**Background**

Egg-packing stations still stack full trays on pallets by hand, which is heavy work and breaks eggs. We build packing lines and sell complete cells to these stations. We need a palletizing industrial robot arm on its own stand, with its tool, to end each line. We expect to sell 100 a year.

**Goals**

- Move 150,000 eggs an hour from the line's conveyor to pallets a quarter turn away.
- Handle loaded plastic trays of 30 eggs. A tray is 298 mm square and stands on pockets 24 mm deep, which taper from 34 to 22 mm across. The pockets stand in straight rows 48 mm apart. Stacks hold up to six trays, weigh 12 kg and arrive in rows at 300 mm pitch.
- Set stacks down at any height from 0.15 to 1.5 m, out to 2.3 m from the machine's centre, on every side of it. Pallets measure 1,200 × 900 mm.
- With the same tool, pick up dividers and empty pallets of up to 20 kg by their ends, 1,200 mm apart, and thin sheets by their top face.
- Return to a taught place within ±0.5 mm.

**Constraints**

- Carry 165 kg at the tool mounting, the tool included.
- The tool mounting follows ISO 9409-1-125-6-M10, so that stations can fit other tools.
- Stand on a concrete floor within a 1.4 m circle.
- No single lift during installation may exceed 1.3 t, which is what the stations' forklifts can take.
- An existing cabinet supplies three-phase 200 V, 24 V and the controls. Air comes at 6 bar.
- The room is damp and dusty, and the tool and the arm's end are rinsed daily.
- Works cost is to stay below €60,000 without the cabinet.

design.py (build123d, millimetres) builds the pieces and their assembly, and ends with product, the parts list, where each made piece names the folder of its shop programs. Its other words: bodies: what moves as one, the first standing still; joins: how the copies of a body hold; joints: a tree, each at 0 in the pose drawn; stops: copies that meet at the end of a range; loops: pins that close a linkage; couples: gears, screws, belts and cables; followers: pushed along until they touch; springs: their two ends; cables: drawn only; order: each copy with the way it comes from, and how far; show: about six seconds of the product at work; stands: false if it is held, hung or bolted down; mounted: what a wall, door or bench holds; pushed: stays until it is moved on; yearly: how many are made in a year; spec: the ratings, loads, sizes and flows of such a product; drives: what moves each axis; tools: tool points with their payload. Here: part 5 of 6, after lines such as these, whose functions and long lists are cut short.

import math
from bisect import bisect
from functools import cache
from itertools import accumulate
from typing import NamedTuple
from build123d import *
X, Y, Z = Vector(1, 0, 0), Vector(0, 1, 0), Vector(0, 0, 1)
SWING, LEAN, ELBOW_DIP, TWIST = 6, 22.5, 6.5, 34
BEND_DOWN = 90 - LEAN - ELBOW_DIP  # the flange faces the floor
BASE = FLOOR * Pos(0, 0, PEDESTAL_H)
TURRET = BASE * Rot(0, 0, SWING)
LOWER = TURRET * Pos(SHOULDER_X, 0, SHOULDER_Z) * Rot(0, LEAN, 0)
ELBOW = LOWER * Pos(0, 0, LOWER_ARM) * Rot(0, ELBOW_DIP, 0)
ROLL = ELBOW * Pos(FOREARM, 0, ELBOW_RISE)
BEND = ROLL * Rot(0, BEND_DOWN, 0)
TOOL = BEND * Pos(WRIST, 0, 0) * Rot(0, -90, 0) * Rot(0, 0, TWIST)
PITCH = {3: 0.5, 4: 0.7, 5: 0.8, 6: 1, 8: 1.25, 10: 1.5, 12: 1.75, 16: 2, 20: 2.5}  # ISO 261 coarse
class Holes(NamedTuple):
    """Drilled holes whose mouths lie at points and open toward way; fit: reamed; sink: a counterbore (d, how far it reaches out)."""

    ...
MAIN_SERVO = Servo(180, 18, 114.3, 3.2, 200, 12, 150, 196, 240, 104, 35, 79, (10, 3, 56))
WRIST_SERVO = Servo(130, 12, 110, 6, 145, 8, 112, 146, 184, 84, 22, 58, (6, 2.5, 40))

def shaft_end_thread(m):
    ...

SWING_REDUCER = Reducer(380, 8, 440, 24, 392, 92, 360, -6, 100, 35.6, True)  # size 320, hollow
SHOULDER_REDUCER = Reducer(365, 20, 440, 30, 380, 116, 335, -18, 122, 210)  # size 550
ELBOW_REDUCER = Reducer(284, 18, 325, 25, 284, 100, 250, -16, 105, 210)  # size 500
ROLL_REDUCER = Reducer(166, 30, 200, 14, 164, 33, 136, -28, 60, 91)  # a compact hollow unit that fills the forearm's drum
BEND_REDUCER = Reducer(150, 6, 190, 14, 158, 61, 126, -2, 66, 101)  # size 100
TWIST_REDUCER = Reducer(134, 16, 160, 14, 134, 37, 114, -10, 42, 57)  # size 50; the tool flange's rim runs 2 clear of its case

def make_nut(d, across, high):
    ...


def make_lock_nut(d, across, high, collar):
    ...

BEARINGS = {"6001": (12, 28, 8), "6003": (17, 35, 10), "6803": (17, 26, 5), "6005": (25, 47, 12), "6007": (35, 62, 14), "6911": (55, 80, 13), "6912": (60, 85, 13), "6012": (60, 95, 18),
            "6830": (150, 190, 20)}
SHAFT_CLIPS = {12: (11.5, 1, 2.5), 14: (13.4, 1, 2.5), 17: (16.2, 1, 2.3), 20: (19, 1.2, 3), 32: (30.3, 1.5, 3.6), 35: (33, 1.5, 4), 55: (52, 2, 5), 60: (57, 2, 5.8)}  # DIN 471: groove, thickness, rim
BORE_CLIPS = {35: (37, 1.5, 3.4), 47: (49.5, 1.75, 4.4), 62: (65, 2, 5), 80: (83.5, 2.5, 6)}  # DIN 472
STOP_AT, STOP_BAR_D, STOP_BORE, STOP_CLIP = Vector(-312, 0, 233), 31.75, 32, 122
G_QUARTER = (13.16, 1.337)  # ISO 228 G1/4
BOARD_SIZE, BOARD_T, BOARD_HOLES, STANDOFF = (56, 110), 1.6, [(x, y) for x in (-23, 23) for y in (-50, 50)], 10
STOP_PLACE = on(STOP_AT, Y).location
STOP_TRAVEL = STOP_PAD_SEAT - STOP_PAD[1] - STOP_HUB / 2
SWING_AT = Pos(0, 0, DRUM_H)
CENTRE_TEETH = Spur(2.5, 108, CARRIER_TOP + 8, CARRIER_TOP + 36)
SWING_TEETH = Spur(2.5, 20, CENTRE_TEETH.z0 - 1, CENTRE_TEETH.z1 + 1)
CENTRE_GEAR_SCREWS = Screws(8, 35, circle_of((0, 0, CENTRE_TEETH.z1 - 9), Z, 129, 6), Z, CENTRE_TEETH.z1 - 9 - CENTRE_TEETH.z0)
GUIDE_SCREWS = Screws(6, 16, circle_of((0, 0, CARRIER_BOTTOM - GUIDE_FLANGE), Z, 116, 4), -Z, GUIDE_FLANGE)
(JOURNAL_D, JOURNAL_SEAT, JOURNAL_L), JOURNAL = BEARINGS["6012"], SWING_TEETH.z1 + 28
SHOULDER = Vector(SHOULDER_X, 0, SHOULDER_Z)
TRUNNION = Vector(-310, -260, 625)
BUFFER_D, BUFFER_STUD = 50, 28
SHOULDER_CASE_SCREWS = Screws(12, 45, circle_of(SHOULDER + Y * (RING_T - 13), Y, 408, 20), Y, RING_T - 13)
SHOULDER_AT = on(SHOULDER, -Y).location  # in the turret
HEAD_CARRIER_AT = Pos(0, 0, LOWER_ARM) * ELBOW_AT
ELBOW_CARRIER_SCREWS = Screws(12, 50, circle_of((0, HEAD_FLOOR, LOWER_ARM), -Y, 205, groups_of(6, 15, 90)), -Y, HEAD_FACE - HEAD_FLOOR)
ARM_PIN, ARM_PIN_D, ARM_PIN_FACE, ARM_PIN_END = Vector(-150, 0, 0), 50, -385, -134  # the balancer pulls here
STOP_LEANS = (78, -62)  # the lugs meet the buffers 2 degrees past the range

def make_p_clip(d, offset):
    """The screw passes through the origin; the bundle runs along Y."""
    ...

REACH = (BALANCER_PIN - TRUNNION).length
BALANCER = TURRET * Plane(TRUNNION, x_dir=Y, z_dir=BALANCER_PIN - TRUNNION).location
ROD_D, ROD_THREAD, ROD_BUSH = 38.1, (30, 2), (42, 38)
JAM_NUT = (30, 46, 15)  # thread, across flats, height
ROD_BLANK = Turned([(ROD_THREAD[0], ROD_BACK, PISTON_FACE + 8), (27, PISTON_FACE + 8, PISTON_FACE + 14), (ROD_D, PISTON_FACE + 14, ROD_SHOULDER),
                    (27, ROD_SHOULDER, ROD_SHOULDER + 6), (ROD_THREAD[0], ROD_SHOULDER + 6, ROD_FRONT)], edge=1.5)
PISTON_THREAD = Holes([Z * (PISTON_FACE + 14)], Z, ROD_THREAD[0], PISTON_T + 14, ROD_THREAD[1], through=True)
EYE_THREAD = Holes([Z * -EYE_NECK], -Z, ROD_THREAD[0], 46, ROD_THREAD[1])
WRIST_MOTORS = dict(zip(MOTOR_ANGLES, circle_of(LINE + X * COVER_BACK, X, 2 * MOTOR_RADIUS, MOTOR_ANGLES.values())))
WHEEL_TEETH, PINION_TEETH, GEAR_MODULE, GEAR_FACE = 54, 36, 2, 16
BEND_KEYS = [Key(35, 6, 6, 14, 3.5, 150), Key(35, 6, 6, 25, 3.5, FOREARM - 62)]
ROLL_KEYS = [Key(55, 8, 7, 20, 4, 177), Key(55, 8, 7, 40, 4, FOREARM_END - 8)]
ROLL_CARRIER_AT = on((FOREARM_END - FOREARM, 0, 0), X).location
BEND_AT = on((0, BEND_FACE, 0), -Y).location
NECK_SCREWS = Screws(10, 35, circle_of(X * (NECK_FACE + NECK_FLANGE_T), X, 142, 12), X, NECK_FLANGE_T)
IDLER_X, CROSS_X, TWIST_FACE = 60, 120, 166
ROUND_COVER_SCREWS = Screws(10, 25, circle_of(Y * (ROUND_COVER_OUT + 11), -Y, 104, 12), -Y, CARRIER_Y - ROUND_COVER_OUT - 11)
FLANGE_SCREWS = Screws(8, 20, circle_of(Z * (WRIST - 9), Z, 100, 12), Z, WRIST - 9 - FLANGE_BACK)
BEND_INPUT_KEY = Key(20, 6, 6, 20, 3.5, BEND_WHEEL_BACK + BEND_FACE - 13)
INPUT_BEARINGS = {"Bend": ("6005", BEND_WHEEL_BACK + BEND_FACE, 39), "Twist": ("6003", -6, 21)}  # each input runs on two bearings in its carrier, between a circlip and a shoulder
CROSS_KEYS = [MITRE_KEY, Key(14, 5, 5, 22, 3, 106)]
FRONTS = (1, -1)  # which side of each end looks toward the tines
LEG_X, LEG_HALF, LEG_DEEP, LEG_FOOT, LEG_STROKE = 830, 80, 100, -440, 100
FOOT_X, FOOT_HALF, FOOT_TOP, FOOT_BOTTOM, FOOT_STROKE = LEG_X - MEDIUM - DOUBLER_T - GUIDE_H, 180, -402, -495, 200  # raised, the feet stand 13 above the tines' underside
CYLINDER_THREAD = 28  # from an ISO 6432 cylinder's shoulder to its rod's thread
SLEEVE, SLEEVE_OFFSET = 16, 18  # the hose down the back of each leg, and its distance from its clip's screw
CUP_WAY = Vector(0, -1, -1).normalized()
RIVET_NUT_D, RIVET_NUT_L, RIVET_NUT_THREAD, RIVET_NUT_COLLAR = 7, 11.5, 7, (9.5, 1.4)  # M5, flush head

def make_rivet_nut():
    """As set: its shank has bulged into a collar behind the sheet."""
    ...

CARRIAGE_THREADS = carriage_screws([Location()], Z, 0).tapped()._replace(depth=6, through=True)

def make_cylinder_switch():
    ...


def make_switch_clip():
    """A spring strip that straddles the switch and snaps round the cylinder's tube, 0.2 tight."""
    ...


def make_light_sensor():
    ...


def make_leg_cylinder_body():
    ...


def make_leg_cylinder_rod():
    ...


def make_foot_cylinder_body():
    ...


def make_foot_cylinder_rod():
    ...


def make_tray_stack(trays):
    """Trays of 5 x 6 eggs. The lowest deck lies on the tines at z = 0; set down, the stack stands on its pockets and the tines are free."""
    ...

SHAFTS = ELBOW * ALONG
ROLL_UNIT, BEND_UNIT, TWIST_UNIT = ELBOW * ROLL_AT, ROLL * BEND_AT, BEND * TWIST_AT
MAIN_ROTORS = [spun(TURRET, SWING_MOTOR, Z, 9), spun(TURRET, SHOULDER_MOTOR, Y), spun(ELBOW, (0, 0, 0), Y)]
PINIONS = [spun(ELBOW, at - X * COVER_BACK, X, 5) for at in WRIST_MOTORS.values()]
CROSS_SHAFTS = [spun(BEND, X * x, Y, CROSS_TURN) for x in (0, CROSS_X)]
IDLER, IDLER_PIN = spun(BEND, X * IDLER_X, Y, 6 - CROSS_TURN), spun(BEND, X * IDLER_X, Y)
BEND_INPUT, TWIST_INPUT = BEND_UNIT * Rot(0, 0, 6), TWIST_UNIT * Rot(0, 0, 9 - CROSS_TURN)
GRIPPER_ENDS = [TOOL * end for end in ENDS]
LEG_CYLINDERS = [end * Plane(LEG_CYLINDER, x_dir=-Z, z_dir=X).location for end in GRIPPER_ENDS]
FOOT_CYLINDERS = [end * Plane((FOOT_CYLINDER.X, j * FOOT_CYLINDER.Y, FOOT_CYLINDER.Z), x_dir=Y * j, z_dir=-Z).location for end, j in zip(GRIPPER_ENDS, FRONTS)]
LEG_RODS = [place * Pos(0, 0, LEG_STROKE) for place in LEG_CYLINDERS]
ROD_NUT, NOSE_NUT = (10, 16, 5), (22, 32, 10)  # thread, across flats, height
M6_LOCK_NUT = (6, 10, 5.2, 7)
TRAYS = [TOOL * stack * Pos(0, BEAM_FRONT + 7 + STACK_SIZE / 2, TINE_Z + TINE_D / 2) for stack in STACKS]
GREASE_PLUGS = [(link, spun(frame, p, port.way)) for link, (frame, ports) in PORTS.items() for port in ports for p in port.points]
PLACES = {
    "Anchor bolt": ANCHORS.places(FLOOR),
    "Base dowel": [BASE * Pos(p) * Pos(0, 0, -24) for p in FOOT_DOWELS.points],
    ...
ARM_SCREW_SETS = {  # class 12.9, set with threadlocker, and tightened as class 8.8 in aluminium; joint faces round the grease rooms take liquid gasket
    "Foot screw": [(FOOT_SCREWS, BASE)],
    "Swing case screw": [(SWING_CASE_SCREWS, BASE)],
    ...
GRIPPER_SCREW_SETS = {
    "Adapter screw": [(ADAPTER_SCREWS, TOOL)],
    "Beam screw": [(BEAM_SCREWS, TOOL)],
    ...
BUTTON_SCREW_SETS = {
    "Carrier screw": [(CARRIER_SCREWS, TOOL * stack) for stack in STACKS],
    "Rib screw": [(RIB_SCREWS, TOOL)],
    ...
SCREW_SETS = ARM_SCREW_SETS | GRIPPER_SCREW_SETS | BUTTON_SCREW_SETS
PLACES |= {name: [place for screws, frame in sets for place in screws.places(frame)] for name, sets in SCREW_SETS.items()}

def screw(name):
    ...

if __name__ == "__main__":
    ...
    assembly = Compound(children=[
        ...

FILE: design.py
        *[place * make_leg_cylinder_body() for place in LEG_CYLINDERS],  # Leg cylinder body
        *[place * make_leg_cylinder_rod() for place in LEG_RODS],  # Leg cylinder rod
        *[place * make_foot_cylinder_body() for place in FOOT_CYLINDERS],  # Foot cylinder body
        *[place * make_foot_cylinder_rod() for place in FOOT_CYLINDERS],  # Foot cylinder rod
        *[place * make_cylinder_switch() for place in PLACES["Leg cylinder switch"]],  # Leg cylinder switch
        *[place * make_cylinder_switch() for place in PLACES["Foot cylinder switch"]],  # Foot cylinder switch
        *[place * make_switch_clip() for place in PLACES["Switch clip"]],  # Switch clip
        *[place * make_light_sensor() for place in PLACES["Light sensor"]],  # Light sensor
        *[place * make_p_clip(SLEEVE, SLEEVE_OFFSET) for place in PLACES["Sleeve clip"]],  # Sleeve clip
        *[place * make_lock_nut(*M6_LOCK_NUT) for place in PLACES["Sleeve nut"]],  # Sleeve nut
        *[place * make_nut(*NOSE_NUT) for place in PLACES["Nose nut"]],  # Nose nut
        *[place * make_nut(*ROD_NUT) for place in PLACES["Rod nut"]],  # Rod nut
        *[place * make_lock_nut(8, 13, 6.8, 9.2) for place in PLACES["Carrier nut"]],  # Carrier nut
        *[place * make_lock_nut(*M6_LOCK_NUT) for place in PLACES["Rib nut"]],  # Rib nut
        *[place * make_lock_nut(*M6_LOCK_NUT) for place in PLACES["Cup bar nut"]],  # Cup bar nut
        *[place * make_lock_nut(*M6_LOCK_NUT) for place in PLACES["Leg bracket nut"]],  # Leg bracket nut
        *[place * make_lock_nut(*M6_LOCK_NUT) for place in PLACES["Foot bracket nut"]],  # Foot bracket nut
        *[place * make_rivet_nut() for place in PLACES["Rivet nut"]],  # Rivet nut
        *[place * make_lock_nut(5, 8, 4.7, 6.2) for place in PLACES["Rail nut"]],  # Rail nut
        *[place * screw("Adapter screw") for place in PLACES["Adapter screw"]],  # Adapter screw
        *[place * screw("Beam screw") for place in PLACES["Beam screw"]],  # Beam screw
        *[place * screw("Valve screw") for place in PLACES["Valve screw"]],  # Valve screw
        *[place * screw("Cup bar screw") for place in PLACES["Cup bar screw"]],  # Cup bar screw
        *[place * screw("Leg rail screw") for place in PLACES["Leg rail screw"]],  # Leg rail screw
        *[place * screw("Foot rail screw") for place in PLACES["Foot rail screw"]],  # Foot rail screw
        *[place * screw("Leg screw") for place in PLACES["Leg screw"]],  # Leg screw
        *[place * screw("Foot carriage screw") for place in PLACES["Foot carriage screw"]],  # Foot carriage screw
        *[place * screw("Leg bracket screw") for place in PLACES["Leg bracket screw"]],  # Leg bracket screw
        *[place * screw("Foot bracket screw") for place in PLACES["Foot bracket screw"]],  # Foot bracket screw
        *[place * screw("Carrier screw") for place in PLACES["Carrier screw"]],  # Carrier screw
        *[place * screw("Rib screw") for place in PLACES["Rib screw"]],  # Rib screw
        *[place * screw("Hood screw") for place in PLACES["Hood screw"]],  # Hood screw
        *[place * screw("Sleeve screw") for place in PLACES["Sleeve screw"]],  # Sleeve screw
        *[place * screw("Sensor screw") for place in PLACES["Sensor screw"]],  # Sensor screw
        *[place * screw("Cover top screw") for place in PLACES["Cover top screw"]],  # Cover top screw
        *[place * screw("Cover screw") for place in PLACES["Cover screw"]],  # Cover screw
        *[place * make_tray_stack(6) for place in PLACES["Tray stack"]],  # Tray stack
        TRAYS[3] * make_tray_stack(4),  # Short tray stack-1
    ])


# ---------------------------------------------------------------- the product
BLUE, IRON, ALUMINIUM, STAINLESS, GEAR_STEEL = "#2468c4 paint", "ductile iron", "aluminium A356", "stainless steel 304", "case-hardening steel 16MnCr5"
MADE = [
    ("mild steel S235", "#1c4f9c paint", "Floor disc", "Pedestal tube", "Top plate"),
    ("mild steel S235", BLUE, "Connector plate"),
    (IRON, BLUE, "Base", "Turret", "Lower arm", "Balancer can", "Balancer cap", "Wrist body", "Fork", "Round cover"),
    (ALUMINIUM, BLUE, "Elbow housing", "Gear cover", "Forearm", "Flat cover"),  # T6, as the foundry delivers them
    (GEAR_STEEL, "steel", "Centre gear", "Swing pinion", "Roll wheel", "Bend wheel", "Twist wheel", "Roll pinion", "Bend pinion", "Twist pinion", "Cross gear", "Idler gear"),
    ("alloy steel 42CrMo4", "steel", "Roll tube", "Bend tube", "Bend tube end", "Twist shaft", "Twist shaft end", "Cross shaft", "Idler pin"),
    ("alloy steel 42CrMo4", "chrome", "Balancer rod"),
    ("steel C45", "blackened steel", "Guide tube", "Balancer piston", "Tool flange"),
    ("steel C45", BLUE, "Trunnion pin", "Arm pin", "Rod eye", "Stop block"),
    ("steel C45", "zinc steel", "Stop bar"),
    ("spring steel", "black paint", "Outer spring", "Inner spring"),
    ("FR4", "green plastic", "Battery board"),
    ("aluminium 6061-T6", "aluminium", "Adapter"),
    (STAINLESS, "stainless steel", "Hose tray", "Side plate", "Beam", "End hood", "Tine carrier", "Tine", "Leg", "Leg head", "Leg doubler", "Foot", "Leg bracket", "Foot bracket",
     "Cover rib", "Left cover rib", "Side cover", "Top cover", "Hatch", "Lower panel", "Cup bar"),
]


def bought(what, material, finish, grams, *holes, male=()):
    threads = [thread for h in holes for thread in h.threads()] + [{"male": True, "d": d, "pitch": pitch, "from": Z * z0, "to": Z * z1} for d, pitch, z0, z1 in male]
    return {"bought": what, "material": material, "finish": finish, "grams": grams, **({"threads": threads} if threads else {})}


def servo_pieces(name, what, servo, grams):
    parts = [("frame", "aluminium", "black paint"), ("stator", "electrical steel and copper", "copper"), ("rotor", "steel", "steel"), ("brake", "steel", "black paint"), ("encoder", "aluminium", "black paint")]
    return {f"{name} {part}": bought(what, material, finish, g, *[shaft_end_thread(servo)] * (part == "rotor")) for (part, material, finish), g in zip(parts, grams)}


def reducer_pieces(name, what, reducer, grams, **holes):
    what = f"{what} cycloidal reducer with main bearings, ratio {reducer.ratio}"
    parts = [("case", "steel", BLUE), ("bearing", "bearing steel", "steel"), ("seal", "rubber NBR", "black rubber"), ("carrier", "steel", BLUE), ("input", "steel", "steel")]
    return {f"{name} reducer {part}": bought(what, material, finish, g, *holes.get(part, ())) for (part, material, finish), g in zip(parts, grams)}


def bearing_pieces(name, number, grams, seals=""):
    bore, d, width = BEARINGS[number]
    return {f"{name} {part} ring": bought(f"ball bearing {number}{seals}, {bore} x {d} x {width}", "bearing steel", "steel", round(grams * share)) for part, share in (("inner", 0.35), ("outer", 0.65))}


def shaft_clip(d):
    return bought(f"shaft circlip DIN 471 {d} x {SHAFT_CLIPS[d][1]}", "spring steel", "blackened steel", round(d * d / 300, 1)) | {"flexible": True}


def bore_clip(d):
    return bought(f"bore circlip DIN 472 {d} x {BORE_CLIPS[d][1]}", "spring steel", "blackened steel", round(d * d / 330, 1)) | {"flexible": True}


def parallel_key(key):
    return bought(f"parallel key DIN 6885 {key.form} {key.width} x {key.high} x {key.length}", "steel C45", "steel", round(key.width * key.high * key.length / 135, 1))


def cylinder_pieces(name, stroke, grams):
    what = f"pneumatic cylinder ISO 6432 with adjustable air cushions for 2 J, push-in throttles and magnetic piston, bore 25, stroke {stroke}, 295 N at 6 bar"
    return {f"{name} body": bought(what, "stainless steel 304 and aluminium", "aluminium", grams[0], male=[(22, 1.5, 0, 22)]),
            f"{name} rod": bought(what, "stainless steel", "chrome", grams[1], male=[(10, 1.25, CYLINDER_THREAD, CYLINDER_THREAD + 22)]),
            f"{name} switch": bought("reed sensor 24 V 10 mA for a round cylinder", "PA6", "black plastic", 3)}


def tapped_through(d, pitch, high):
    return Holes([Z * high], Z, d, high, pitch, through=True)


PIECES = {name: {"folder": name.lower().replace(" ", "_"), "material": material, "finish": finish} for material, finish, *names in MADE for name in names}
PIECES["Balancer rod"]["threads"] = [{"male": True, "d": ROD_THREAD[0], "pitch": ROD_THREAD[1], "from": Z * z0, "to": Z * z1} for _, z0, z1 in ROD_BLANK.outside[::4]]
PIECES["Balancer piston"]["threads"], PIECES["Rod eye"]["threads"] = PISTON_THREAD.threads(), EYE_THREAD.threads()
for sets, standard, finish in ((ARM_SCREW_SETS, "ISO4762", "blackened steel"), (GRIPPER_SCREW_SETS, "ISO4762", "stainless steel"), (BUTTON_SCREW_SETS, "ISO7380", "stainless steel")):
    PIECES |= {name: {"bought": f"{standard} M{screws.d}x{screws.length}", "finish": finish} for name, [(screws, _), *_] in sets.items()}
PIECES |= {
    **servo_pieces("Main motor", "AC servo motor 200 V 4.4 kW, 28.4 Nm, 4000 rpm at most, with shaft seal, 24 V brake and absolute encoder", MAIN_SERVO, (5600, 9600, 6800, 4200, 800)),
    **servo_pieces("Wrist motor", "AC servo motor 200 V 1.3 kW, 8.34 Nm, 4000 rpm at most, with shaft seal, 24 V brake and absolute encoder", WRIST_SERVO, (1900, 3100, 2200, 1400, 400)),
    **reducer_pieces("Swing", "hollow size 320", SWING_REDUCER, (15500, 440, 55, 52000, 6500), carrier=[GUIDE_SCREWS.tapped().within(SWING_AT)], input=[CENTRE_GEAR_SCREWS.tapped().within(SWING_AT)]),
    **reducer_pieces("Shoulder", "size 550", SHOULDER_REDUCER, (24500, 1230, 150, 64000, 1950), case=[SHOULDER_CASE_SCREWS.tapped(SHOULDER_REDUCER.thick).within(SHOULDER_AT)]),
    **reducer_pieces("Elbow", "size 500", ELBOW_REDUCER, (9000, 1270, 150, 33000, 1640), carrier=[ELBOW_CARRIER_SCREWS.tapped().within(HEAD_CARRIER_AT)]),
    **reducer_pieces("Roll", "compact hollow dia 200", ROLL_REDUCER, (2350, 435, 55, 8100, 810), carrier=[NECK_SCREWS.tapped().within(ROLL_CARRIER_AT)]),
    **reducer_pieces("Bend", "size 100", BEND_REDUCER, (2950, 265, 35, 5300, 260), carrier=[ROUND_COVER_SCREWS.tapped().within(BEND_AT)]),
    **reducer_pieces("Twist", "size 50", TWIST_REDUCER, (1350, 125, 15, 3670, 135), carrier=[FLANGE_SCREWS.tapped().within(Pos(0, 0, TWIST_FACE))]),
    **bearing_pieces("Centre bearing", "6830", 1150), **bearing_pieces("Roll bearing", "6911", 185), **bearing_pieces("Bend bearing", "6007", 155, "-2RS"), **bearing_pieces("Inner shaft bearing", "6803", 8),
    **bearing_pieces("Cross bearing", "6003", 39), **bearing_pieces("Idler bearing", "6001", 22), **bearing_pieces("Side bearing", "6912", 195), **bearing_pieces("Pinion bearing", "6012", 415),
    **bearing_pieces("Bend input bearing", "6005", 80), **bearing_pieces("Twist input bearing", "6003", 39),
    **cylinder_pieces("Leg cylinder", LEG_STROKE, (213, 137)), **cylinder_pieces("Foot cylinder", FOOT_STROKE, (262, 199)),
    "Anchor bolt": bought("concrete anchor 20 mm, the part above the floor", "zinc steel", "zinc steel", 150),
    "Base dowel": {"bought": "ISO2338 16x50"}, "Cover dowel": {"bought": "ISO2338 8x20"}, "Tail dowel": {"bought": "ISO2338 12x24"}, "Flange dowel": {"bought": "ISO2338 10x30"},
    "Twist shaft pin": {"bought": "ISO2338 4x18"}, "Bend tube pin": {"bought": "ISO2338 4x8"}, "Foot washer": {"bought": "ISO7089 M20", "finish": "zinc steel"},
    "Joint dowel": {"bought": "ISO2338 10x20"}, "Wrist dowel": {"bought": "ISO2338 6x12"}, "Forearm washer": {"bought": "ISO7089 M12", "finish": "blackened steel"},
    "Power plug": bought("heavy-duty connector size 48B, keyed, 690 V 100 A: contacts 9 x 100 A, 9 x 40 A, 18 x 10 A and earth", "aluminium", "grey paint", 1900),
    "Harness plug": bought("heavy-duty connector size 16B, keyed, 250 V 10 A, 72 contacts", "aluminium", "grey paint", 620),
    "Air inlet": bought("elbow air coupling G1/4 with shut-off valve, for 10 mm tube", "brass", "nickel", 110, male=[(*G_QUARTER, -14, 0)]),
    "Light sensor": bought("photoelectric sensor with background suppression, 24 V 30 mA, range 50 to 600 mm", "ABS", "yellow plastic", 20),
    "Hatch knob": bought("mushroom knob 22 mm with M6 stud", "stainless steel", "stainless steel", 36, male=[(6, PITCH[6], -12, 0)]),
    "Sleeve clip": bought("P-clip 16 mm, rubber-lined steel, M6", "stainless steel", "stainless steel", 12),
    "Standoff": bought(f"hexagon standoff M3 x {STANDOFF}", "brass", "nickel", 1.6, tapped_through(3, PITCH[3], STANDOFF)),
    "Limit switch": bought("inductive proximity sensor 24 V 10 mA, range 8 mm", "zinc", "grey paint", 260),

    "Earth lug": bought("ring terminal M6, 6 mm2", "copper", "tin", 4), "Earth nut": {"bought": "ISO7040 M6"},
    "Grommet": bought("split cable grommet 89 x 24, six entries", "rubber NBR", "black rubber", 140),
    "Steady bush": bought("oil-filled sintered bronze bush 3/4 x 15/16 x 3/4 inch, SAE 841", "sintered bronze", "bronze", 20), "Twist shaft clip": shaft_clip(17),
    **{name: {"bought": "ISO7040 M6", "finish": "stainless steel"} for name in ("Rib nut", "Cup bar nut", "Leg bracket nut", "Foot bracket nut", "Sleeve nut", "Knob nut")},
    "Rivet nut": bought("flush rivet nut M5", "stainless steel", "stainless steel", 1.7, Holes([Z * RIVET_NUT_L], Z, 5, RIVET_NUT_THREAD, PITCH[5], through=True)) | {"set": True},
    "Guide O-ring": {"bought": "ORING 95x3", "material": "rubber NBR"},
    "Buffer": bought("rubber buffer 50 x 30 with M10 stud", "polyurethane and steel", "black rubber", 115, male=[(10, PITCH[10], -BUFFER_STUD, 0)]),
    "Stop pad": bought("polyurethane buffer ring 56 x 32 x 12, 90 Shore A", "polyurethane rubber", "black rubber", 24), "Stop bar clip": shaft_clip(STOP_BORE),
    "Grease plug": bought("screw plug DIN 908 M10 x 1", "zinc steel", "zinc steel", 7, male=[(10, 1, -8, 0)]),
    "Jack plug": bought("screw plug DIN 908 M20 x 1.5", "zinc steel", "zinc steel", 43, male=[(20, 1.5, -14, 0)]),
    "Harness clip": bought("P-clip 32 mm, rubber-lined steel, M6", "zinc steel", "zinc steel", 22), "Hose clip": bought("P-clip 30 mm, rubber-lined steel, M6", "zinc steel", "zinc steel", 21),
    "Carrier nut": {"bought": "ISO7040 M8", "finish": "stainless steel"}, "Rail nut": {"bought": "ISO7040 M5", "finish": "stainless steel"},
    "Rod nut": {"bought": "ISO4035 M10x1.25", "finish": "stainless steel"},
    "Nose nut": bought("cylinder nut M22 x 1.5", "stainless steel", "stainless steel", 40, tapped_through(22, 1.5, NOSE_NUT[2])),
    **{name: bought("thin nut ISO 8675 M30 x 2", "steel", "blackened steel", 130, tapped_through(*ROD_THREAD, JAM_NUT[2])) for name in ("Piston nut", "Eye nut")},
    "Eye bush": bought("wrapped composite bush 50 x 55 x 50", "steel and PTFE", "bronze", 150), "Rod bush": bought("wrapped composite bush 38.1 x 42 x 38", "steel and PTFE", "bronze", 70),
    "Trunnion bush": bought("flanged composite bush 50 x 55 x 32.5", "steel and PTFE", "bronze", 125),
    "Pinion washer": bought("hardened shaft end washer 9 x 28 x 5", "steel", "blackened steel", 22),
    "Junction box": bought("junction box 56 x 90 with four glands, 24 V", "PA6", "light grey plastic", 120), "Harness splitter": bought("potted harness splitter with air union, 500 V", "PA6", "black plastic", 240),
    "Roll seal": bought("rotary shaft seal 60 x 80 x 8, type A, nbr", "rubber NBR", "black rubber", 30), "Side seal": bought("rotary shaft seal 60 x 80 x 8, type A, nbr", "rubber NBR", "black rubber", 30),
    "Bend tube seal": bought("thin-section lip seal G 37 x 47 x 4, nbr", "rubber NBR", "black rubber", 4), "Twist shaft seal": bought("thin-section lip seal G 19 x 26 x 4, nbr", "rubber NBR", "black rubber", 1.7),
    "Roll bearing clip": bore_clip(80), "Bend bearing clip": bore_clip(62), "Cross bearing clip": bore_clip(35),
    "Bend input bearing clip": bore_clip(47), "Twist input bearing clip": bore_clip(35), "Pinion bearing clip": shaft_clip(JOURNAL_D),
    "Roll tube clip": shaft_clip(55), "Bend tube clip": shaft_clip(35), "Bend input clip": shaft_clip(20), "Mitre clip": shaft_clip(14), "Cross gear clip": shaft_clip(14), "Idler clip": shaft_clip(12),
    "Roll wheel key": parallel_key(ROLL_KEYS[0]), "Roll input key": parallel_key(ROLL_KEYS[1]), "Bend wheel key": parallel_key(BEND_KEYS[0]), "Bend mitre key": parallel_key(BEND_KEYS[1]),
    "Bend input key": parallel_key(BEND_INPUT_KEY), "Mitre key": parallel_key(CROSS_KEYS[0]), "Gear key": parallel_key(CROSS_KEYS[1]),
    "Bend mitre pinion": bought("hardened mitre gear, module 3, 30 teeth, bore 35", GEAR_STEEL, "steel", 620), "Bend mitre wheel": bought("hardened mitre gear, module 3, 30 teeth, bore 20", GEAR_STEEL, "steel", 560),
    "Twist mitre gear": bought("hardened mitre gear, module 2.5, 20 teeth, bore 14", GEAR_STEEL, "steel", 120),
    "Leg rail": bought("profile rail and carriage 20, standard, 220 long, 17.8 kN", "steel", "steel", 490), "Leg carriage": bought("profile rail and carriage 20, standard, 220 long, 17.8 kN", "steel", "steel", 300, CARRIAGE_THREADS),
    "Foot rail": bought("profile rail and carriage 20, standard, 300 long, 17.8 kN", "steel", "steel", 660), "Foot carriage": bought("profile rail and carriage 20, standard, 300 long, 17.8 kN", "steel", "steel", 300, CARRIAGE_THREADS),
    "Cup fitting": bought("vacuum pad with bellows, silicone, dia 80, G1/4, 170 N", "brass", "nickel", 28, male=[(*G_QUARTER, -9.5, 0)]),
    "Suction cup": bought("vacuum pad with bellows, silicone, dia 80, G1/4, 170 N", "silicone rubber", "#c8502d plastic", 39),
    "Switch clip": bought("spring clip for a sensor on a round cylinder of 25 mm bore", "stainless spring steel", "stainless steel", 4) | {"flexible": True},
    "Valve block": bought("valve terminal 24 V 5 W, four double-solenoid 5/2 valves, an ejector with vacuum switch, and a bus node with ten inputs", "aluminium", "light grey plastic", 1300),
    "Tray stack": bought("six trays of 30 eggs", "PP", "#f2b21a plastic", 12000) | {"prop": True}, "Short tray stack": bought("four trays of 30 eggs", "PP", "#f2b21a plastic", 8000) | {"prop": True},
}

COUNTS = {name: len(places) for name, places in PLACES.items()}
COUNTS |= {f"{name} {part} ring": COUNTS[name] for name in PLACES if name.endswith(" bearing") for part in ("inner", "outer")}
COUNTS |= {name: 3 for name in PIECES if " motor " in name and name not in PLACES}
COUNTS |= {name: 2 for name in PIECES if name.endswith("reducer bearing") or " cylinder " in name and name not in PLACES}
COUNTS |= dict.fromkeys(("Cross shaft", "Cross gear", "Cup fitting", "End hood", "Leg", "Leg head", "Leg doubler", "Foot", "Foot rail", "Foot carriage"), 2)


def each(*names):
    """All copies of the pieces named; a name that ends in a number is one copy."""
    return [copy for name in names for copy in ([name] if name[-1].isdigit() else (f"{name}-{k + 1}" for k in range(COUNTS.get(name, 1))))]


def share(name, k, parts=2):
    """The k-th of so many equal shares of a piece's copies, counted from 1."""
    size = COUNTS[name] // parts
    return each(name)[(k - 1) * size:k * size]


def motor(name, k, parts=("frame", "stator", "brake", "encoder")):
    return [f"{name} motor {part}-{k}" for part in parts]


def case(name):
    return each(*(f"{name} reducer {part}" for part in ("case", "bearing", "seal")))


def plugs(link):
    return [copy for copy, (name, _) in zip(each("Grease plug"), GREASE_PLUGS) if name == link]


def spot(frame, *point):
    return (frame * Pos(*point)).position


def toward(frame, way):
    return spot(frame, way) - frame.position


BODIES = {
    "base": each("Floor disc"),
    "turret": each("Turret", "Swing reducer carrier", "Centre bearing outer ring", "Guide tube", "Guide O-ring", "Grommet", "Buffer", "Trunnion pin", *motor("Main", 1), *motor("Main", 2), *case("Shoulder"), *plugs("turret"),
                   "Joint dowel-1", "Pinion bearing outer ring", "Swing carrier screw", "Guide screw", "Swing motor screw", "Shoulder motor screw", "Shoulder case screw", "Trunnion screw"),
    "swing stop": each("Stop block"),
    "swing input": each("Swing reducer input", "Centre bearing inner ring", "Centre gear", "Centre gear screw"),
    "swing rotor": each("Main motor rotor-1", "Swing pinion", "Swing pinion screw", "Pinion bearing inner ring", "Pinion bearing clip"),
    "shoulder rotor": each("Main motor rotor-2", "Shoulder reducer input", "Input gear screw-1"),
    "lower arm": each("Lower arm", "Shoulder reducer carrier", "Elbow reducer carrier", "Arm pin", "Harness clip", *plugs("lower arm"), "Joint dowel-2", "Joint dowel-3",
                      "Shoulder carrier screw", "Elbow carrier screw", "Arm pin screw", "Harness clip screw"),
    "balancer": each("Balancer can", "Balancer cap", "Balancer cap screw", "Jack plug", "Rod bush", "Trunnion bush", "Outer spring", "Inner spring"),
    "balancer rod": each("Balancer rod", "Balancer piston", "Piston nut", "Rod eye", "Eye nut", "Eye bush"),
    "upper arm": each("Elbow housing", "Gear cover", "Forearm", "Hose tray", "Side plate", "Junction box", "Harness splitter", "Hose clip", "Cover dowel", *case("Elbow"), *case("Roll"),
                      *motor("Main", 3), *(copy for k in (1, 2, 3) for copy in motor("Wrist", k)), "Roll bearing outer ring", "Roll bearing clip", "Roll seal", "Cross bearing outer ring-5",
                      *plugs("upper arm"), "Joint dowel-4", "Forearm washer", "Elbow case screw", "Elbow motor screw", "Gear cover screw", "Wrist motor screw", "Forearm screw", "Roll case screw",
                      "Side plate screw", "Junction screw", "Splitter screw", "Tray screw", "Hose clip screw"),
    "elbow rotor": each("Main motor rotor-3", "Elbow reducer input", "Input gear screw-2"),
    **{f"{axis} rotor": each(f"Wrist motor rotor-{k}", f"{axis.title()} pinion", f"Pinion washer-{k}", f"Pinion screw-{k}") for k, axis in enumerate(WRIST_MOTORS, 1)},
    "roll tube": each("Roll tube", "Roll wheel", "Roll wheel key", "Roll tube clip", "Roll input key", "Roll bearing inner ring", "Roll reducer input", "Bend tube seal"),
    "bend tube": each("Bend tube", "Bend tube end", "Bend tube pin", "Bend wheel", "Bend wheel key", "Bend tube clip", "Bend mitre key", "Bend mitre pinion", "Bend bearing inner ring", "Inner shaft bearing outer ring", "Steady bush", "Twist shaft seal"),
    "twist shaft": each("Twist shaft", "Twist shaft end", "Twist shaft pin", "Twist shaft clip", "Twist wheel", "Gear key-1", "Mitre key-1", "Twist mitre gear-1", "Mitre clip-1", "Inner shaft bearing inner ring", "Cross bearing inner ring-5"),
    "wrist": each("Wrist body", "Roll reducer carrier", *case("Bend"), "Bend bearing outer ring", "Bend bearing clip", "Cross bearing outer ring-1", "Cross bearing outer ring-2", "Cross bearing clip-1",
                  "Side bearing inner ring", *plugs("wrist"), "Wrist dowel-1", "Neck screw", "Bend case screw"),
    "bend input": each("Bend reducer input", "Bend mitre wheel", "Bend input key", "Bend input clip", "Bend input bearing inner ring"),
    **{f"cross shaft {k}": each(f"Cross shaft-{k}", f"Cross gear-{k}", f"Cross gear clip-{k}", f"Cross bearing inner ring-{2 * k - 1}", f"Cross bearing inner ring-{2 * k}",
                                *(f"{name}-{k + 1}" for name in ("Twist mitre gear", "Mitre clip", "Mitre key", "Gear key"))) for k in (1, 2)},
    "idler": each("Idler gear", "Idler bearing outer ring"),
    "fork": each("Fork", "Flat cover", "Round cover", "Bend reducer carrier", *case("Twist"), "Side bearing outer ring", "Side seal", "Cross bearing outer ring-3", "Cross bearing outer ring-4", "Cross bearing clip-2",
                 "Idler pin", "Idler bearing inner ring", "Idler clip", "Tail dowel", *plugs("fork"), "Wrist dowel-2", "Bend input bearing outer ring", "Bend input bearing clip",
                 "Twist case screw", "Flat cover screw", "Round cover screw", "Tail screw"),
    "twist input": each("Twist reducer input", "Twist mitre gear-4", "Mitre clip-4", "Mitre key-4", "Twist input bearing inner ring"),
    "gripper": each("Twist reducer carrier", "Tool flange", "Flange screw", "Flange dowel", "Adapter", "Adapter screw", "Beam", "Beam screw", "End hood", "Tine carrier", "Tine", "Carrier screw", "Carrier nut",
                    "Cover rib", "Left cover rib", "Rib screw", "Top cover", "Side cover", "Hatch", "Lower panel", "Cover screw", "Cover top screw", "Cup bar", "Cup bar screw", "Cup fitting", "Suction cup", "Valve block", "Valve screw", "Leg rail", "Leg rail screw", "Rail nut",
                    "Rib nut", "Cup bar nut", "Rivet nut", "Leg bracket", "Leg bracket screw", "Leg bracket nut", "Leg cylinder body", "Nose nut-1", "Nose nut-2", "Tray stack", "Short tray stack",
                    "Wrist dowel-3", "Twist input bearing outer ring", "Twist input bearing clip", "Leg cylinder switch", *share("Switch clip", 1), "Light sensor", "Sensor screw", "Hood screw", "Hatch knob", "Knob nut"),
    **{f"leg {k}": [f"{name}-{k}" for name in ("Leg", "Leg head", "Leg doubler", "Leg cylinder rod", "Foot carriage", "Foot bracket", "Foot cylinder body", "Sleeve clip", "Sleeve screw", "Sleeve nut")] + [f"Nose nut-{k + 2}", *share("Rod nut", k, 4), *share("Switch clip", k + 2, 4)]
       + [copy for name in ("Leg carriage", "Leg screw", "Foot carriage screw", "Foot bracket screw", "Foot bracket nut", "Foot cylinder switch") for copy in share(name, k)] for k in (1, 2)},
    **{f"foot {k}": [f"Foot-{k}", f"Foot rail-{k}", f"Foot cylinder rod-{k}", *share("Rod nut", k + 2, 4), *share("Foot rail screw", k)] for k in (1, 2)},
}
# The outer rings of the four floating bearings (swing pinion, roll tube's front, bend tube's and twist shaft's rear) slide in H7 seats.
PRESSED = {"Top plate-1": ["Base dowel"], "Swing reducer carrier-1": ["Centre bearing outer ring"], "Swing reducer input-1": ["Centre bearing inner ring"],
           "Balancer can-1": ["Rod bush", "Trunnion bush"], "Rod eye-1": ["Eye bush"], "Lower arm-1": ["Joint dowel-2", "Joint dowel-3"], "Swing pinion-1": ["Pinion bearing inner ring"],
           "Turret-1": ["Joint dowel-1"], "Forearm-1": ["Roll seal-2"],
           **{f"{name} reducer {part}-1": [f"{name} input bearing {side} ring"] for name in INPUT_BEARINGS for part, side in (("carrier", "outer"), ("input", "inner"))},
           "Elbow housing-1": ["Roll bearing outer ring-1", "Roll seal-1", "Cover dowel", "Joint dowel-4"], "Roll tube-1": ["Roll bearing inner ring", "Bend tube seal"], "Guide tube-1": ["Grommet"],
           "Bend tube-1": ["Steady bush", "Bend tube end", "Bend tube pin", "Twist shaft seal"], "Stop bar-1": ["Stop pad"],
           "Bend tube end-1": ["Bend bearing inner ring", "Inner shaft bearing outer ring-2", "Inner shaft bearing outer ring-3"],
           "Twist shaft-1": ["Inner shaft bearing inner ring-1", "Cross bearing inner ring-5", "Twist shaft end", "Twist shaft pin"], "Twist shaft end-1": ["Inner shaft bearing inner ring-2", "Inner shaft bearing inner ring-3"],
           "Wrist body-1": ["Bend bearing outer ring", "Cross bearing outer ring-1", "Cross bearing outer ring-2", "Side bearing inner ring", "Wrist dowel-1"], "Round cover-1": ["Wrist dowel-2"],
           "Cross shaft-1": ["Cross bearing inner ring-1", "Cross bearing inner ring-2"], "Cross shaft-2": ["Cross bearing inner ring-3", "Cross bearing inner ring-4"],
           "Fork-1": ["Side bearing outer ring", "Side seal", "Cross bearing outer ring-3", "Cross bearing outer ring-4", "Idler pin", "Tail dowel"],
           "Idler gear-1": ["Idler bearing outer ring"], "Idler pin-1": ["Idler bearing inner ring"], "Tool flange-1": ["Flange dowel", "Wrist dowel-3"]}
RIB_PLACES = dict(zip(each("Cover rib", "Left cover rib"), PLACES["Cover rib"] + PLACES["Left cover rib"]))
RIVET_NUT_RIBS = [min(RIB_PLACES, key=lambda rib: (RIB_PLACES[rib].position - place.position).length) for place in PLACES["Rivet nut"]]
JOINS = [["Pedestal tube-1", "Floor disc-1", "weld"], ["Top plate-1", "Pedestal tube-1", "weld"],  # MAG fillets
         *([tine, f"Tine carrier-{k // 2 + 1}", "weld"] for k, tine in enumerate(each("Tine"))), *([*pair, "weld"] for name in ("Leg head", "Leg doubler") for pair in zip(each(name), each("Leg"))),  # TIG
         *([clip, body, "clamp"] for k, body in enumerate(each("Leg cylinder body", "Foot cylinder body"), 1) for clip in share("Switch clip", k, 4)),
         *([*pair, "clamp"] for pair in zip(each("Switch clip"), each("Leg cylinder switch", "Foot cylinder switch"))),
         *([stack, tine, "rests"] for k, stack in enumerate(each("Tray stack", "Short tray stack"), 1) for tine in share("Tine", k, 4)),
         *([*pair, "stake"] for pair in zip(each("Rivet nut"), RIVET_NUT_RIBS)),
         *([copy, seat, "press"] for seat, names in PRESSED.items() for copy in each(*names))]


def joint(name, fixed, moves, frame, way=Z, span=None, kind="hinge"):
    return {"name": name, "type": kind, "on": fixed, "moves": moves, "at": frame.position, "axis": toward(frame, way), **({"range": span} if span else {})}


def shaft(name, fixed, frame):
    return joint(name, fixed, name, frame)


def balancer_swing(lean):
    """The balancer's slope and length when the lower arm leans so far."""
    line = spot(Pos(SHOULDER) * Rot(0, lean, 0), ARM_PIN + Y * TRUNNION.Y) - TRUNNION
    return math.degrees(math.atan2(line.Z, line.X)), line.length


SLOPES, LENGTHS = zip(*(balancer_swing(lean) for lean in range(STOP_LEANS[1], STOP_LEANS[0] + 1)))
LEANS = (-60, 76)
FOREARM_DIPS = (-230, 142.5)
JOINTS = [
    joint("swing", "base", "turret", BASE, Z, [-180 - SWING, 180 - SWING]),
    joint("shoulder", "turret", "lower arm", LOWER, Y, [lean - LEAN for lean in LEANS]),
    joint("elbow", "lower arm", "upper arm", ELBOW, Y, [dip - lean - ELBOW_DIP for dip, lean in zip(FOREARM_DIPS, LEANS)]),
    joint("roll", "upper arm", "wrist", ROLL, X, [-360, 360]),  # with the gripper's hose on, the program keeps roll and twist to half a turn
    joint("bend", "wrist", "fork", BEND, Y, [-130 - BEND_DOWN, 130 - BEND_DOWN]),
    joint("twist", "fork", "gripper", TOOL, -Z, [TWIST - 360, TWIST + 360]),
    joint("swing stop", "base", "swing stop", BASE * STOP_PLACE, Z, [-STOP_TRAVEL, STOP_TRAVEL], "slide"),
    joint("balancer", "turret", "balancer", BALANCER, -X, [round(slope - balancer_swing(LEAN)[0]) for slope in (min(SLOPES) - 1, max(SLOPES) + 1)]),
    joint("balancer rod", "balancer", "balancer rod", BALANCER, Z, [round(length - REACH) for length in (min(LENGTHS) - 1, max(LENGTHS) + 1)], "slide"),
    shaft("swing input", "turret", TURRET), *(shaft(f"{axis} rotor", "turret" if axis != "elbow" else "upper arm", rotor) for axis, rotor in zip(("swing", "shoulder", "elbow"), MAIN_ROTORS)),
    *(shaft(f"{axis} rotor", "upper arm", pinion) for axis, pinion in zip(WRIST_MOTORS, PINIONS)),
    shaft("roll tube", "upper arm", SHAFTS), shaft("bend tube", "wrist", SHAFTS), shaft("twist shaft", "upper arm", SHAFTS), shaft("bend input", "wrist", BEND_INPUT),
    shaft("cross shaft 1", "wrist", CROSS_SHAFTS[0]), shaft("idler", "fork", IDLER), shaft("cross shaft 2", "fork", CROSS_SHAFTS[1]), shaft("twist input", "fork", TWIST_INPUT),
    *(joint(f"leg {k}", "gripper", f"leg {k}", place, Z, [-LEG_STROKE, 0], "slide") for k, place in enumerate(LEG_CYLINDERS, 1)),  # the legs close once the switches report the feet down
    *(joint(f"foot {k}", f"leg {k}", f"foot {k}", place, Z, [0, FOOT_STROKE], "slide") for k, place in enumerate(FOOT_CYLINDERS, 1)),
]


def geared(follows, drive, ratio, follower, driver):
    return {"follows": follows, "drive": drive, "ratio": ratio, "between": each(follower, driver)}


def reduced(follows, drive, reducer, sense=1):
    return geared(follows, drive, sense * reducer.ratio, f"{drive.title()} reducer input", f"{drive.title()} reducer carrier") | {"unit": True}


SPUR_RATIO, SWING_RATIO = WHEEL_TEETH / PINION_TEETH, CENTRE_TEETH.teeth / SWING_TEETH.teeth
# The wrist is a differential: roll also turns the bend and twist motors, and bend the twist motor. Each couple names its main drive only
COUPLES = [
    reduced("swing input", "swing", SWING_REDUCER, -1), geared("swing rotor", "swing input", -SWING_RATIO, "Swing pinion", "Centre gear"),
    reduced("shoulder rotor", "shoulder", SHOULDER_REDUCER), reduced("elbow rotor", "elbow", ELBOW_REDUCER, -1),
    reduced("roll tube", "roll", ROLL_REDUCER), geared("roll rotor", "roll tube", -SPUR_RATIO, "Roll pinion", "Roll wheel"),
    reduced("bend input", "bend", BEND_REDUCER, -1), geared("bend tube", "bend input", 1, "Bend mitre pinion", "Bend mitre wheel"), geared("bend rotor", "bend tube", -SPUR_RATIO, "Bend pinion", "Bend wheel"),
    reduced("twist input", "twist", TWIST_REDUCER), geared("cross shaft 2", "twist input", -1, "Twist mitre gear-3", "Twist mitre gear-4"), geared("idler", "cross shaft 2", -1, "Idler gear", "Cross gear-2"),
    geared("cross shaft 1", "idler", -1, "Cross gear-1", "Idler gear"), geared("twist shaft", "cross shaft 1", 1, "Twist mitre gear-1", "Twist mitre gear-2"),
    geared("twist rotor", "twist shaft", -SPUR_RATIO, "Twist pinion", "Twist wheel"),
]


MOTOR_TORQUES, EFFICIENCY, REDUCER_PEAK = {"Main": (28.4, 71.1), "Wrist": (8.34, 23.3)}, 0.82, 2.5  # N m rated and peak; a reducer's peak over its rating


def drive(axis, size, k, ratio, reducer, speed, **words):
    """What the motor gives through its gearing, or what the reducer is rated for, if that is less."""
    rated, peak = (math.floor(min(torque * ratio * EFFICIENCY, reducer * times) / 10) * 10 for torque, times in zip(MOTOR_TORQUES[size], (1, REDUCER_PEAK)))
    return {"joint": axis, "by": motor(size, k, ("stator", "rotor")), "rated": rated, "peak": peak, "speed": speed, "brake": True, **words}


DRIVES = [drive("swing", "Main", 1, SWING_RATIO * SWING_REDUCER.ratio, 3136, 110),
          drive("shoulder", "Main", 2, SHOULDER_REDUCER.ratio, 5390, 110),  # the balancer adds 3750 N m at 45 degrees of lean, and 6850 at 76
          drive("elbow", "Main", 3, ELBOW_REDUCER.ratio, 4900, 110),
          drive("roll", "Wrist", 1, SPUR_RATIO * ROLL_REDUCER.ratio, 980, 175),
          drive("bend", "Wrist", 2, SPUR_RATIO * BEND_REDUCER.ratio, 980, 150, **{"with": "roll"}),
          drive("twist", "Wrist", 3, SPUR_RATIO * TWIST_REDUCER.ratio, 490, 240, **{"with": "bend"}),  # and with roll
          *({"joint": f"{limb} {k}", "by": [f"{limb.title()} cylinder {part}-{k}" for part in ("body", "rod")], "rated": 247, "peak": 295, "speed": 500} for limb in ("leg", "foot") for k in (1, 2))]


def put(frame, way, travel, *names, **words):
    return {"put": each(*names), "from": toward(frame, way), "travel": travel, **words}


def thread_in(frame, name, *moves):
    """A piece that reaches its place round a corner; the moves lead outward."""
    return {"put": each(name), "path": [toward(frame, move) for move in moves]}


def drive_in(name, copies=None, **words):
    """Screws, each along its own axis."""
    copies = copies or each(name)
    place = PLACES[name][int(copies[0].rpartition("-")[2]) - 1]
    return put(place, Z, SCREW_SETS[name][0][0].length + 2, *copies, **words)


def from_the_side(name, frame, way, travel):
    """Screws that are brought in toward the frame's axis, and then driven along it."""
    along = toward(frame, way)
    arms = [place.position - frame.position for place in PLACES[name]]
    return [{"put": [copy], "path": [along * travel, (arm - along * arm.dot(along)).normalized() * 300]} for copy, arm in zip(each(name), arms)]


def built(name, frame, way, travel, first, *steps, then=None):
    """A group that is built aside, and then put in."""
    move = {"path": [toward(frame, way) * travel, toward(frame, then)]} if then else {"from": toward(frame, way), "travel": travel}
    return [{"group": name, "steps": [{"put": each(*first)}, *steps]}, {"put": [f"@{name}"], **move}]


def unit(name, parts=("carrier", "input")):
    return [*case(name), *(f"{name} reducer {part}-1" for part in parts)]


def wrist_reducer(name, frame):
    """The steps that put a wrist reducer's input, with its bearings, into the carrier."""
    return [*built(f"{name.lower()} input", frame, -Z, 60, [f"{name} reducer input"], put(frame, -Z, 55, *rings(f"{name} input bearing", 1)), put(frame, Z, 15, *rings(f"{name} input bearing", 2))),
            put(frame, -Z, 40, f"{name} input bearing clip")]


def main_motor(name, frame, k):
    """A motor, which goes in with its reducer's input gear screwed to its shaft."""
    return [*built(f"{name.lower()} motor", frame, Y, 320, whole("Main", k), put(frame, -Y, 80, f"{name} reducer input"), put(frame, -Y, 160, f"Input gear screw-{k - 1}")), drive_in(f"{name} motor screw")]


def rings(name, k=1):
    return [f"{name} {part} ring-{k}" for part in ("inner", "outer")]


def whole(size, k):
    return motor(size, k, ("frame", "stator", "rotor", "brake", "encoder"))


def cross_shaft(k, frame):
    shaft = CROSS_SHAFTS[k - 1]
    return [*built(f"cross shaft {k}", frame, Y, 100, [f"Cross shaft-{k}"], put(shaft, -Z, 60, *rings("Cross bearing", 2 * k - 1)), put(shaft, Z, 50, *rings("Cross bearing", 2 * k)),
                   put(shaft, X, 10, f"Mitre key-{k + 1}", f"Gear key-{k + 1}")), put(frame, Y, 40, f"Cross bearing clip-{k}")]


def clipped_on(name, k, cylinder):
    return [put(PLACES[name][2 * k - 1], X, 30, *copies) for copies in (share(name, k), share("Switch clip", cylinder, 4))]


def gripper_end(k):
    end, (inner, outer), (upper, lower), screws = GRIPPER_ENDS[k - 1], share("Rod nut", k, 4), share("Rod nut", k + 2, 4), share("Foot rail screw", k)
    rails, carriages, j = share("Leg rail screw", k), share("Leg carriage", k), FRONTS[k - 1]
    return [put(end, Z, 70, f"End hood-{k}"), put(end, -Z, 70, *share("Leg rail", k), *carriages), drive_in("Leg rail screw", rails[0::4] + rails[1::4]),
            drive_in("Leg rail screw", rails[2::4] + rails[3::4], aside={copy: toward(end, -X * LEG_STROKE) for copy in carriages}), put(end, Z, 12, *share("Rail nut", k)),
            *(drive_in("Hood screw", share("Hood screw", 2 * k - side, 4)) for side in (0, 1)),
            *built(f"leg {k}", end, -Z, 70, [f"Leg-{k}"], put(end, -X, 110, f"Leg doubler-{k}"), put(end, Z, 60, f"Leg head-{k}"), put(end, -Y * j, 20, f"Sleeve clip-{k}"), drive_in("Sleeve screw", [f"Sleeve screw-{k}"]),
                   put(end, Y * j, 14, f"Sleeve nut-{k}")), drive_in("Leg screw", share("Leg screw", k)),
            *built(f"leg cylinder {k}", end, -X, 25, [f"Leg cylinder body-{k}", f"Leg cylinder rod-{k}"], *clipped_on("Leg cylinder switch", k, k),
                   put(end, X, 160, f"Leg bracket-{k}"), put(end, X, 160, f"Nose nut-{k}"), put(end, X, 25, inner), then=-Z * 500),
            drive_in("Leg bracket screw", share("Leg bracket screw", k)), put(end, Z, 12, *share("Leg bracket nut", k)), thread_in(end, outer, X * 15, -Z * 450),
            *built(f"foot {k}", end, -Z, 330, [f"Foot-{k}"], put(end, X, 40, f"Foot rail-{k}", f"Foot carriage-{k}"), drive_in("Foot rail screw", screws[1:]),
                   drive_in("Foot rail screw", screws[:1], aside={f"Foot carriage-{k}": toward(end, Z * FOOT_STROKE)})), drive_in("Foot carriage screw", share("Foot carriage screw", k)),
            *built(f"foot cylinder {k}", end, Z, 25, [f"Foot cylinder body-{k}", f"Foot cylinder rod-{k}"], *clipped_on("Foot cylinder switch", k, k + 2),
                   put(end, -Z, 60, f"Foot bracket-{k}"), put(end, -Z, 60, f"Nose nut-{k + 2}"), put(end, -Z, 25, upper)),
            drive_in("Foot bracket screw", share("Foot bracket screw", k)), put(end, -Y * j, 12, *share("Foot bracket nut", k)), put(end, -Z, 15, lower)]


def end_rib(k, rib):
    return built(f"end rib {k}", TOOL, -Z, 60, [rib], put(PLACES["Light sensor"][k - 1], Z, 15, f"Light sensor-{k}"), drive_in("Sensor screw", share("Sensor screw", k)))


ORDER = [
    {"put": each("Floor disc")}, put(BASE, Z, 50, "Pedestal tube"), put(BASE, Z, 50, "Top plate"), *from_the_side("Anchor bolt", BASE, Z, 140), put(BASE, Z, 40, "Base dowel"),
    *built("base", BASE, Z, 60, ["Base"], put(BASE, Z, 140, "Stop block", "Stop pad"), put(BASE, -Y, 270, "Stop bar"), put(BASE, Y, 20, "Stop bar clip-1"), put(BASE, -Y, 20, "Stop bar clip-2"),
           put(BASE, Z, 140, *unit("Swing")), put(BASE, Z, 125, "Swing case screw"), put(BASE, Z, 40, *rings("Centre bearing")),
           put(BASE, Z, 50, "Centre gear"), drive_in("Centre gear screw"),
           *built("turret", BASE, Z, 60, ["Turret"], put(BASE, -Z, 20, "Joint dowel-1")), drive_in("Swing carrier screw"),
           *built("guide tube", BASE, -Z, 350, ["Guide tube"], put(BASE, Z, 190, "Guide O-ring-1"), put(BASE, Z, 30, "Guide O-ring-2")), drive_in("Guide screw"), put(BASE, Z, 30, "Grommet")),
    *from_the_side("Foot washer", BASE, Z, 30), *from_the_side("Foot screw", BASE, Z, 70),
    *built("connector plate", BASE, -X, 40, ["Connector plate"], put(BASE, -X, 30, "Harness plug", "Power plug"), drive_in("Plug screw"), drive_in("Power plug screw"), put(BASE, X, 20, "Standoff"), drive_in("Standoff screw"),
           drive_in("Earth screw"), put(BASE, X, 15, "Earth lug"), put(BASE, X, 15, "Earth nut"), put(BASE, X, 15, "Battery board"), drive_in("Board screw")), drive_in("Connector plate screw"), put(BASE, Z, 15, "Limit switch"), drive_in("Switch screw"),
    put(BASE, Y, 35, "Air inlet"), put(TURRET, X, BUFFER_STUD + 2, "Buffer-1"), put(TURRET, -X, BUFFER_STUD + 2, "Buffer-2"),
    *built("lower arm", TURRET, -Y, 26, ["Lower arm"], put(LOWER, Y, 20, "Joint dowel-2", "Joint dowel-3"), put(LOWER, Y, 30, *unit("Shoulder", ["carrier"])), drive_in("Shoulder carrier screw"), then=Z * 520),
    put(TURRET, Y, 280, "Shoulder case screw"),
    *built("swing motor", BASE, Z, 480, whole("Main", 1), *built("swing pinion", BASE, -Z, 80, ["Swing pinion"], put(BASE, -Z, 80, *rings("Pinion bearing")), put(BASE, -Z, 62, "Pinion bearing clip")),
           put(BASE, -Z, 110, "Swing pinion screw")), drive_in("Swing motor screw"), *main_motor("Shoulder", TURRET, 2),
    *built("balancer", BALANCER, -Z, 650, ["Balancer can"], put(BALANCER, Z, 110, "Rod bush-1"), put(BALANCER, Z, 50, "Rod bush-2"), put(BALANCER, X, 40, "Trunnion bush-1"), put(BALANCER, -X, 40, "Trunnion bush-2"),
           put(BALANCER, -Z, 480, "Outer spring", "Inner spring"),  # a press squeezes them through the cap's hole until the cap is on; then the jack screw holds them until the eye is pinned
           *built("balancer rod", BALANCER, -Z, 700, ["Balancer rod"], put(BALANCER, -Z, 70, "Balancer piston"), put(BALANCER, -Z, 25, "Piston nut")),
           put(BALANCER, -Z, 30, "Balancer cap"), drive_in("Balancer cap screw"), put(BALANCER, Z, 60, "Eye nut"), *built("rod eye", BALANCER, Z, 50, ["Rod eye"], put(BALANCER, X, 70, "Eye bush"))),
    put(TURRET, Y, 90, "Trunnion pin-1"), put(TURRET, -Y, 90, "Trunnion pin-2"), *(drive_in("Trunnion screw", share("Trunnion screw", k)) for k in (1, 2)),
    put(LOWER, -Y, 270, "Arm pin"), drive_in("Arm pin screw"), put(BALANCER, -Z, 20, "Jack plug"), put(LOWER, -Y, 20, "Harness clip"), drive_in("Harness clip screw"),
    *built("elbow", ELBOW, Y, 30, ["Elbow housing"], put(ELBOW, -Y, 90, *unit("Elbow", ["carrier"])), drive_in("Elbow case screw"), put(ELBOW, -X, 110, *rings("Roll bearing")), put(ELBOW, -X, 100, "Roll bearing clip"),
           put(ELBOW, X, 130, "Roll seal-1"), put(ELBOW, X, 20, "Joint dowel-4"), put(ELBOW, -X, 20, "Cover dowel"), put(ELBOW, -Y, 20, "Harness splitter"), drive_in("Splitter screw")), drive_in("Elbow carrier screw"),
    *main_motor("Elbow", ELBOW, 3),
    put(ELBOW, X, 180, "Roll tube"), thread_in(ELBOW, "Roll wheel key", Y * 6, -X * 100), put(ELBOW, -X, 100, "Roll wheel"), put(ELBOW, -X, 70, "Roll tube clip-1"),
    put(ELBOW, X, 670, "Forearm"), *from_the_side("Forearm washer", ROLL, X, 8), *from_the_side("Forearm screw", ROLL, X, 47),
    put(ELBOW, X, 110, "Roll seal-2"), put(ELBOW, X, 95, *rings("Roll bearing", 2)), thread_in(ELBOW, "Roll input key", Y * 6, X * 60), put(ELBOW, X, 70, *unit("Roll")), drive_in("Roll case screw"), put(ELBOW, X, 45, "Roll tube clip-2"),
    *built("inner shafts", ELBOW, X, 950, ["Twist shaft"], put(ELBOW, X, 50, "Twist shaft end"), put(SHAFTS, Y, 22, "Twist shaft pin"),  # each splice is pressed, then drilled and reamed, then pinned
           *built("bend tube", ELBOW, X, 1100, ["Bend tube"], put(ELBOW, X, 50, "Bend tube end"), put(SHAFTS, Y, 12, "Bend tube pin-1"), put(SHAFTS, -Y, 12, "Bend tube pin-2"), put(ELBOW, -X, 300, "Steady bush")),
           put(ELBOW, -X, 55, "Twist shaft seal"), put(ELBOW, -X, 55, *rings("Inner shaft bearing", 1)), *(put(ELBOW, X, 42, *rings("Inner shaft bearing", k)) for k in (2, 3)), put(ELBOW, X, 30, "Twist shaft clip"),
           put(ELBOW, Y, 10, "Gear key-1", "Mitre key-1")),
    put(ELBOW, -X, 75, "Bend tube seal-1"), put(ELBOW, X, 235, "Bend tube seal-2"), thread_in(ELBOW, "Bend wheel key", Y * 6, -X * 70),  # the seals go on over a thin sleeve
    put(ELBOW, -X, 70, "Bend wheel"), put(ELBOW, -X, 50, "Bend tube clip-1"), put(ELBOW, -X, 50, "Twist wheel"), put(ELBOW, -X, 20, *rings("Cross bearing", 5)), put(ELBOW, -X, 25, "Gear cover"), drive_in("Gear cover screw"),
    *(step for k, axis in enumerate(WRIST_MOTORS, 1) for step in built(f"{axis} motor", ELBOW, -X, 110, whole("Wrist", k), put(ELBOW, X, 60, f"{axis.title()} pinion"), put(ELBOW, X, 10, f"Pinion washer-{k}"),
                                                                       drive_in("Pinion screw", [f"Pinion screw-{k}"]))), drive_in("Wrist motor screw"),
    *built("wrist body", ROLL, X, 210, ["Wrist body"], put(ROLL, -X, 120, *rings("Bend bearing")), put(ROLL, -X, 110, "Bend bearing clip"), put(ROLL, -X, 15, "Wrist dowel-1")), *from_the_side("Neck screw", ROLL, X, 37),
    thread_in(ROLL, "Bend mitre key", Y * 4.5, X * 80, -Y * 100), thread_in(ROLL, "Bend mitre pinion", X * 85, -Y * 120), thread_in(ROLL, "Bend tube clip-2", X * 30, -Y * 100),
    thread_in(ROLL, "Twist mitre gear-1", X * 23, -Y * 100), thread_in(ROLL, "Mitre clip-1", X * 8, -Y * 100), thread_in(ROLL, "Twist mitre gear-2", X * 20, -Y * 110), *cross_shaft(1, ROLL), put(ROLL, -Y, 90, "Mitre clip-2"),
    *built("bend reducer", ROLL, -Y, 40, unit("Bend", ["carrier"]), *wrist_reducer("Bend", BEND_UNIT),
           put(BEND_INPUT, X, 3.6, "Bend input key"), put(ROLL, Y, 50, "Bend mitre wheel"), put(ROLL, Y, 15, "Bend input clip")), drive_in("Bend case screw"),
    *built("fork", BEND, Y, 210, ["Fork"], put(BEND, Y, 70, "Side seal"), put(BEND, Y, 55, *rings("Side bearing")), put(BEND, Y, 50, "Idler pin"), put(BEND, -Y, 20, "Tail dowel")),
    put(BEND, X, 90, "Twist mitre gear-3"), *cross_shaft(2, BEND), thread_in(BEND, "Mitre clip-3", -Y * 5, X * 70), put(BEND, Y, 40, "Cross gear"), put(BEND, Y, 15, "Cross gear clip"),
    *built("idler", BEND, Y, 30, ["Idler gear"], put(BEND, -Y, 15, *rings("Idler bearing", 1)), put(BEND, Y, 15, *rings("Idler bearing", 2))), put(BEND, Y, 15, "Idler clip"),
    put(BEND, Y, 15, "Flat cover"), drive_in("Flat cover screw"), *built("round cover", BEND, -Y, 60, ["Round cover"], put(BEND, Y, 15, "Wrist dowel-2")), drive_in("Round cover screw"), drive_in("Tail screw"),
    *built("twist reducer", BEND, X, 45, unit("Twist", ["carrier"]), *wrist_reducer("Twist", TWIST_UNIT),
           put(TWIST_INPUT, X, 10, "Mitre key-4"), put(BEND, -X, 25, "Twist mitre gear-4"), put(BEND, -X, 10, "Mitre clip-4")), drive_in("Twist case screw"),
    *built("tool flange", BEND, X, 15, ["Tool flange"], put(BEND, -X, 15, "Wrist dowel-3")), drive_in("Flange screw"), put(BEND, X, 20, "Flange dowel"),
    *(put(place, Z, 16, f"Grease plug-{k}") for k, place in enumerate(PLACES["Grease plug"], 1)),
    put(ELBOW, Y, 15, "Side plate", "Hose tray"), drive_in("Side plate screw"), drive_in("Tray screw"), put(ELBOW, Y, 15, "Junction box", "Hose clip"), drive_in("Junction screw"), drive_in("Hose clip screw"),
    put(TOOL, -Z, 30, "Adapter"), drive_in("Adapter screw"),
    *built("gripper", TOOL, -Z, 100, ["Beam"],
           *(step for k in range(1, 5) for step in built(f"fork tines {k}", TOOL, -Z, 60, [f"Tine carrier-{k}"], put(TOOL, -Z, 130, *share("Tine", k, 4)))), drive_in("Carrier screw"), put(TOOL, -Y, 20, "Carrier nut"),
           *gripper_end(1), *gripper_end(2), put(TOOL, -Z, 60, "Left cover rib-1", "Cover rib-1"), *end_rib(1, "Left cover rib-2"), *end_rib(2, "Cover rib-2"), drive_in("Rib screw"), put(TOOL, -Z, 12, "Rib nut"),
           put(TOOL, -Y, 15, "Rivet nut"), put(TOOL, -Y, 15, "Lower panel"), put(TOOL, -Y, 40, "Side cover"), put(TOOL, Z, 30, "Top cover"),
           *built("hatch", TOOL, -Y, 40, ["Hatch"], put(TOOL, -Y, 15, "Hatch knob"), put(TOOL, Y, 15, "Knob nut")), drive_in("Cover top screw"), drive_in("Cover screw"),
           put(TOOL, -Y, 90, "Cup bar"), drive_in("Cup bar screw"), thread_in(TOOL, "Cup bar nut", Y * 75, -Z * 200), *(put(TOOL, CUP_WAY, 20, f"Cup fitting-{k}", f"Suction cup-{k}") for k in (1, 2)), put(TOOL, Z, 15, "Valve block"), drive_in("Valve screw")),
    drive_in("Beam screw"), put(TOOL, Y, 320, "Tray stack", "Short tray stack"),
]


def cable(d, finish, leaves, arrives, *runs):
    """A cable along runs (body, frame, points); leaves and arrives are its ways at the two ends, in the frames there."""
    stops = [(name, spot(frame, Vector(p))) for name, frame, *points in runs for p in points]
    chords = [(b - a).normalized() for (_, a), (_, b) in zip(stops, stops[1:])]
    ways = [toward(runs[0][1], leaves), *(a + b for a, b in zip(chords, chords[1:])), toward(runs[-1][1], arrives)]
    return {"d": d, "finish": finish, "through": [[name, p, way.normalized()] for (name, p), way in zip(stops, ways)]}


def moved(points, *by):
    return [Vector(p) + Vector(*by) for p in points]


def socket(name, place, servo, encoder):
    return name, place, servo.encoder_socket if encoder else servo.power_socket
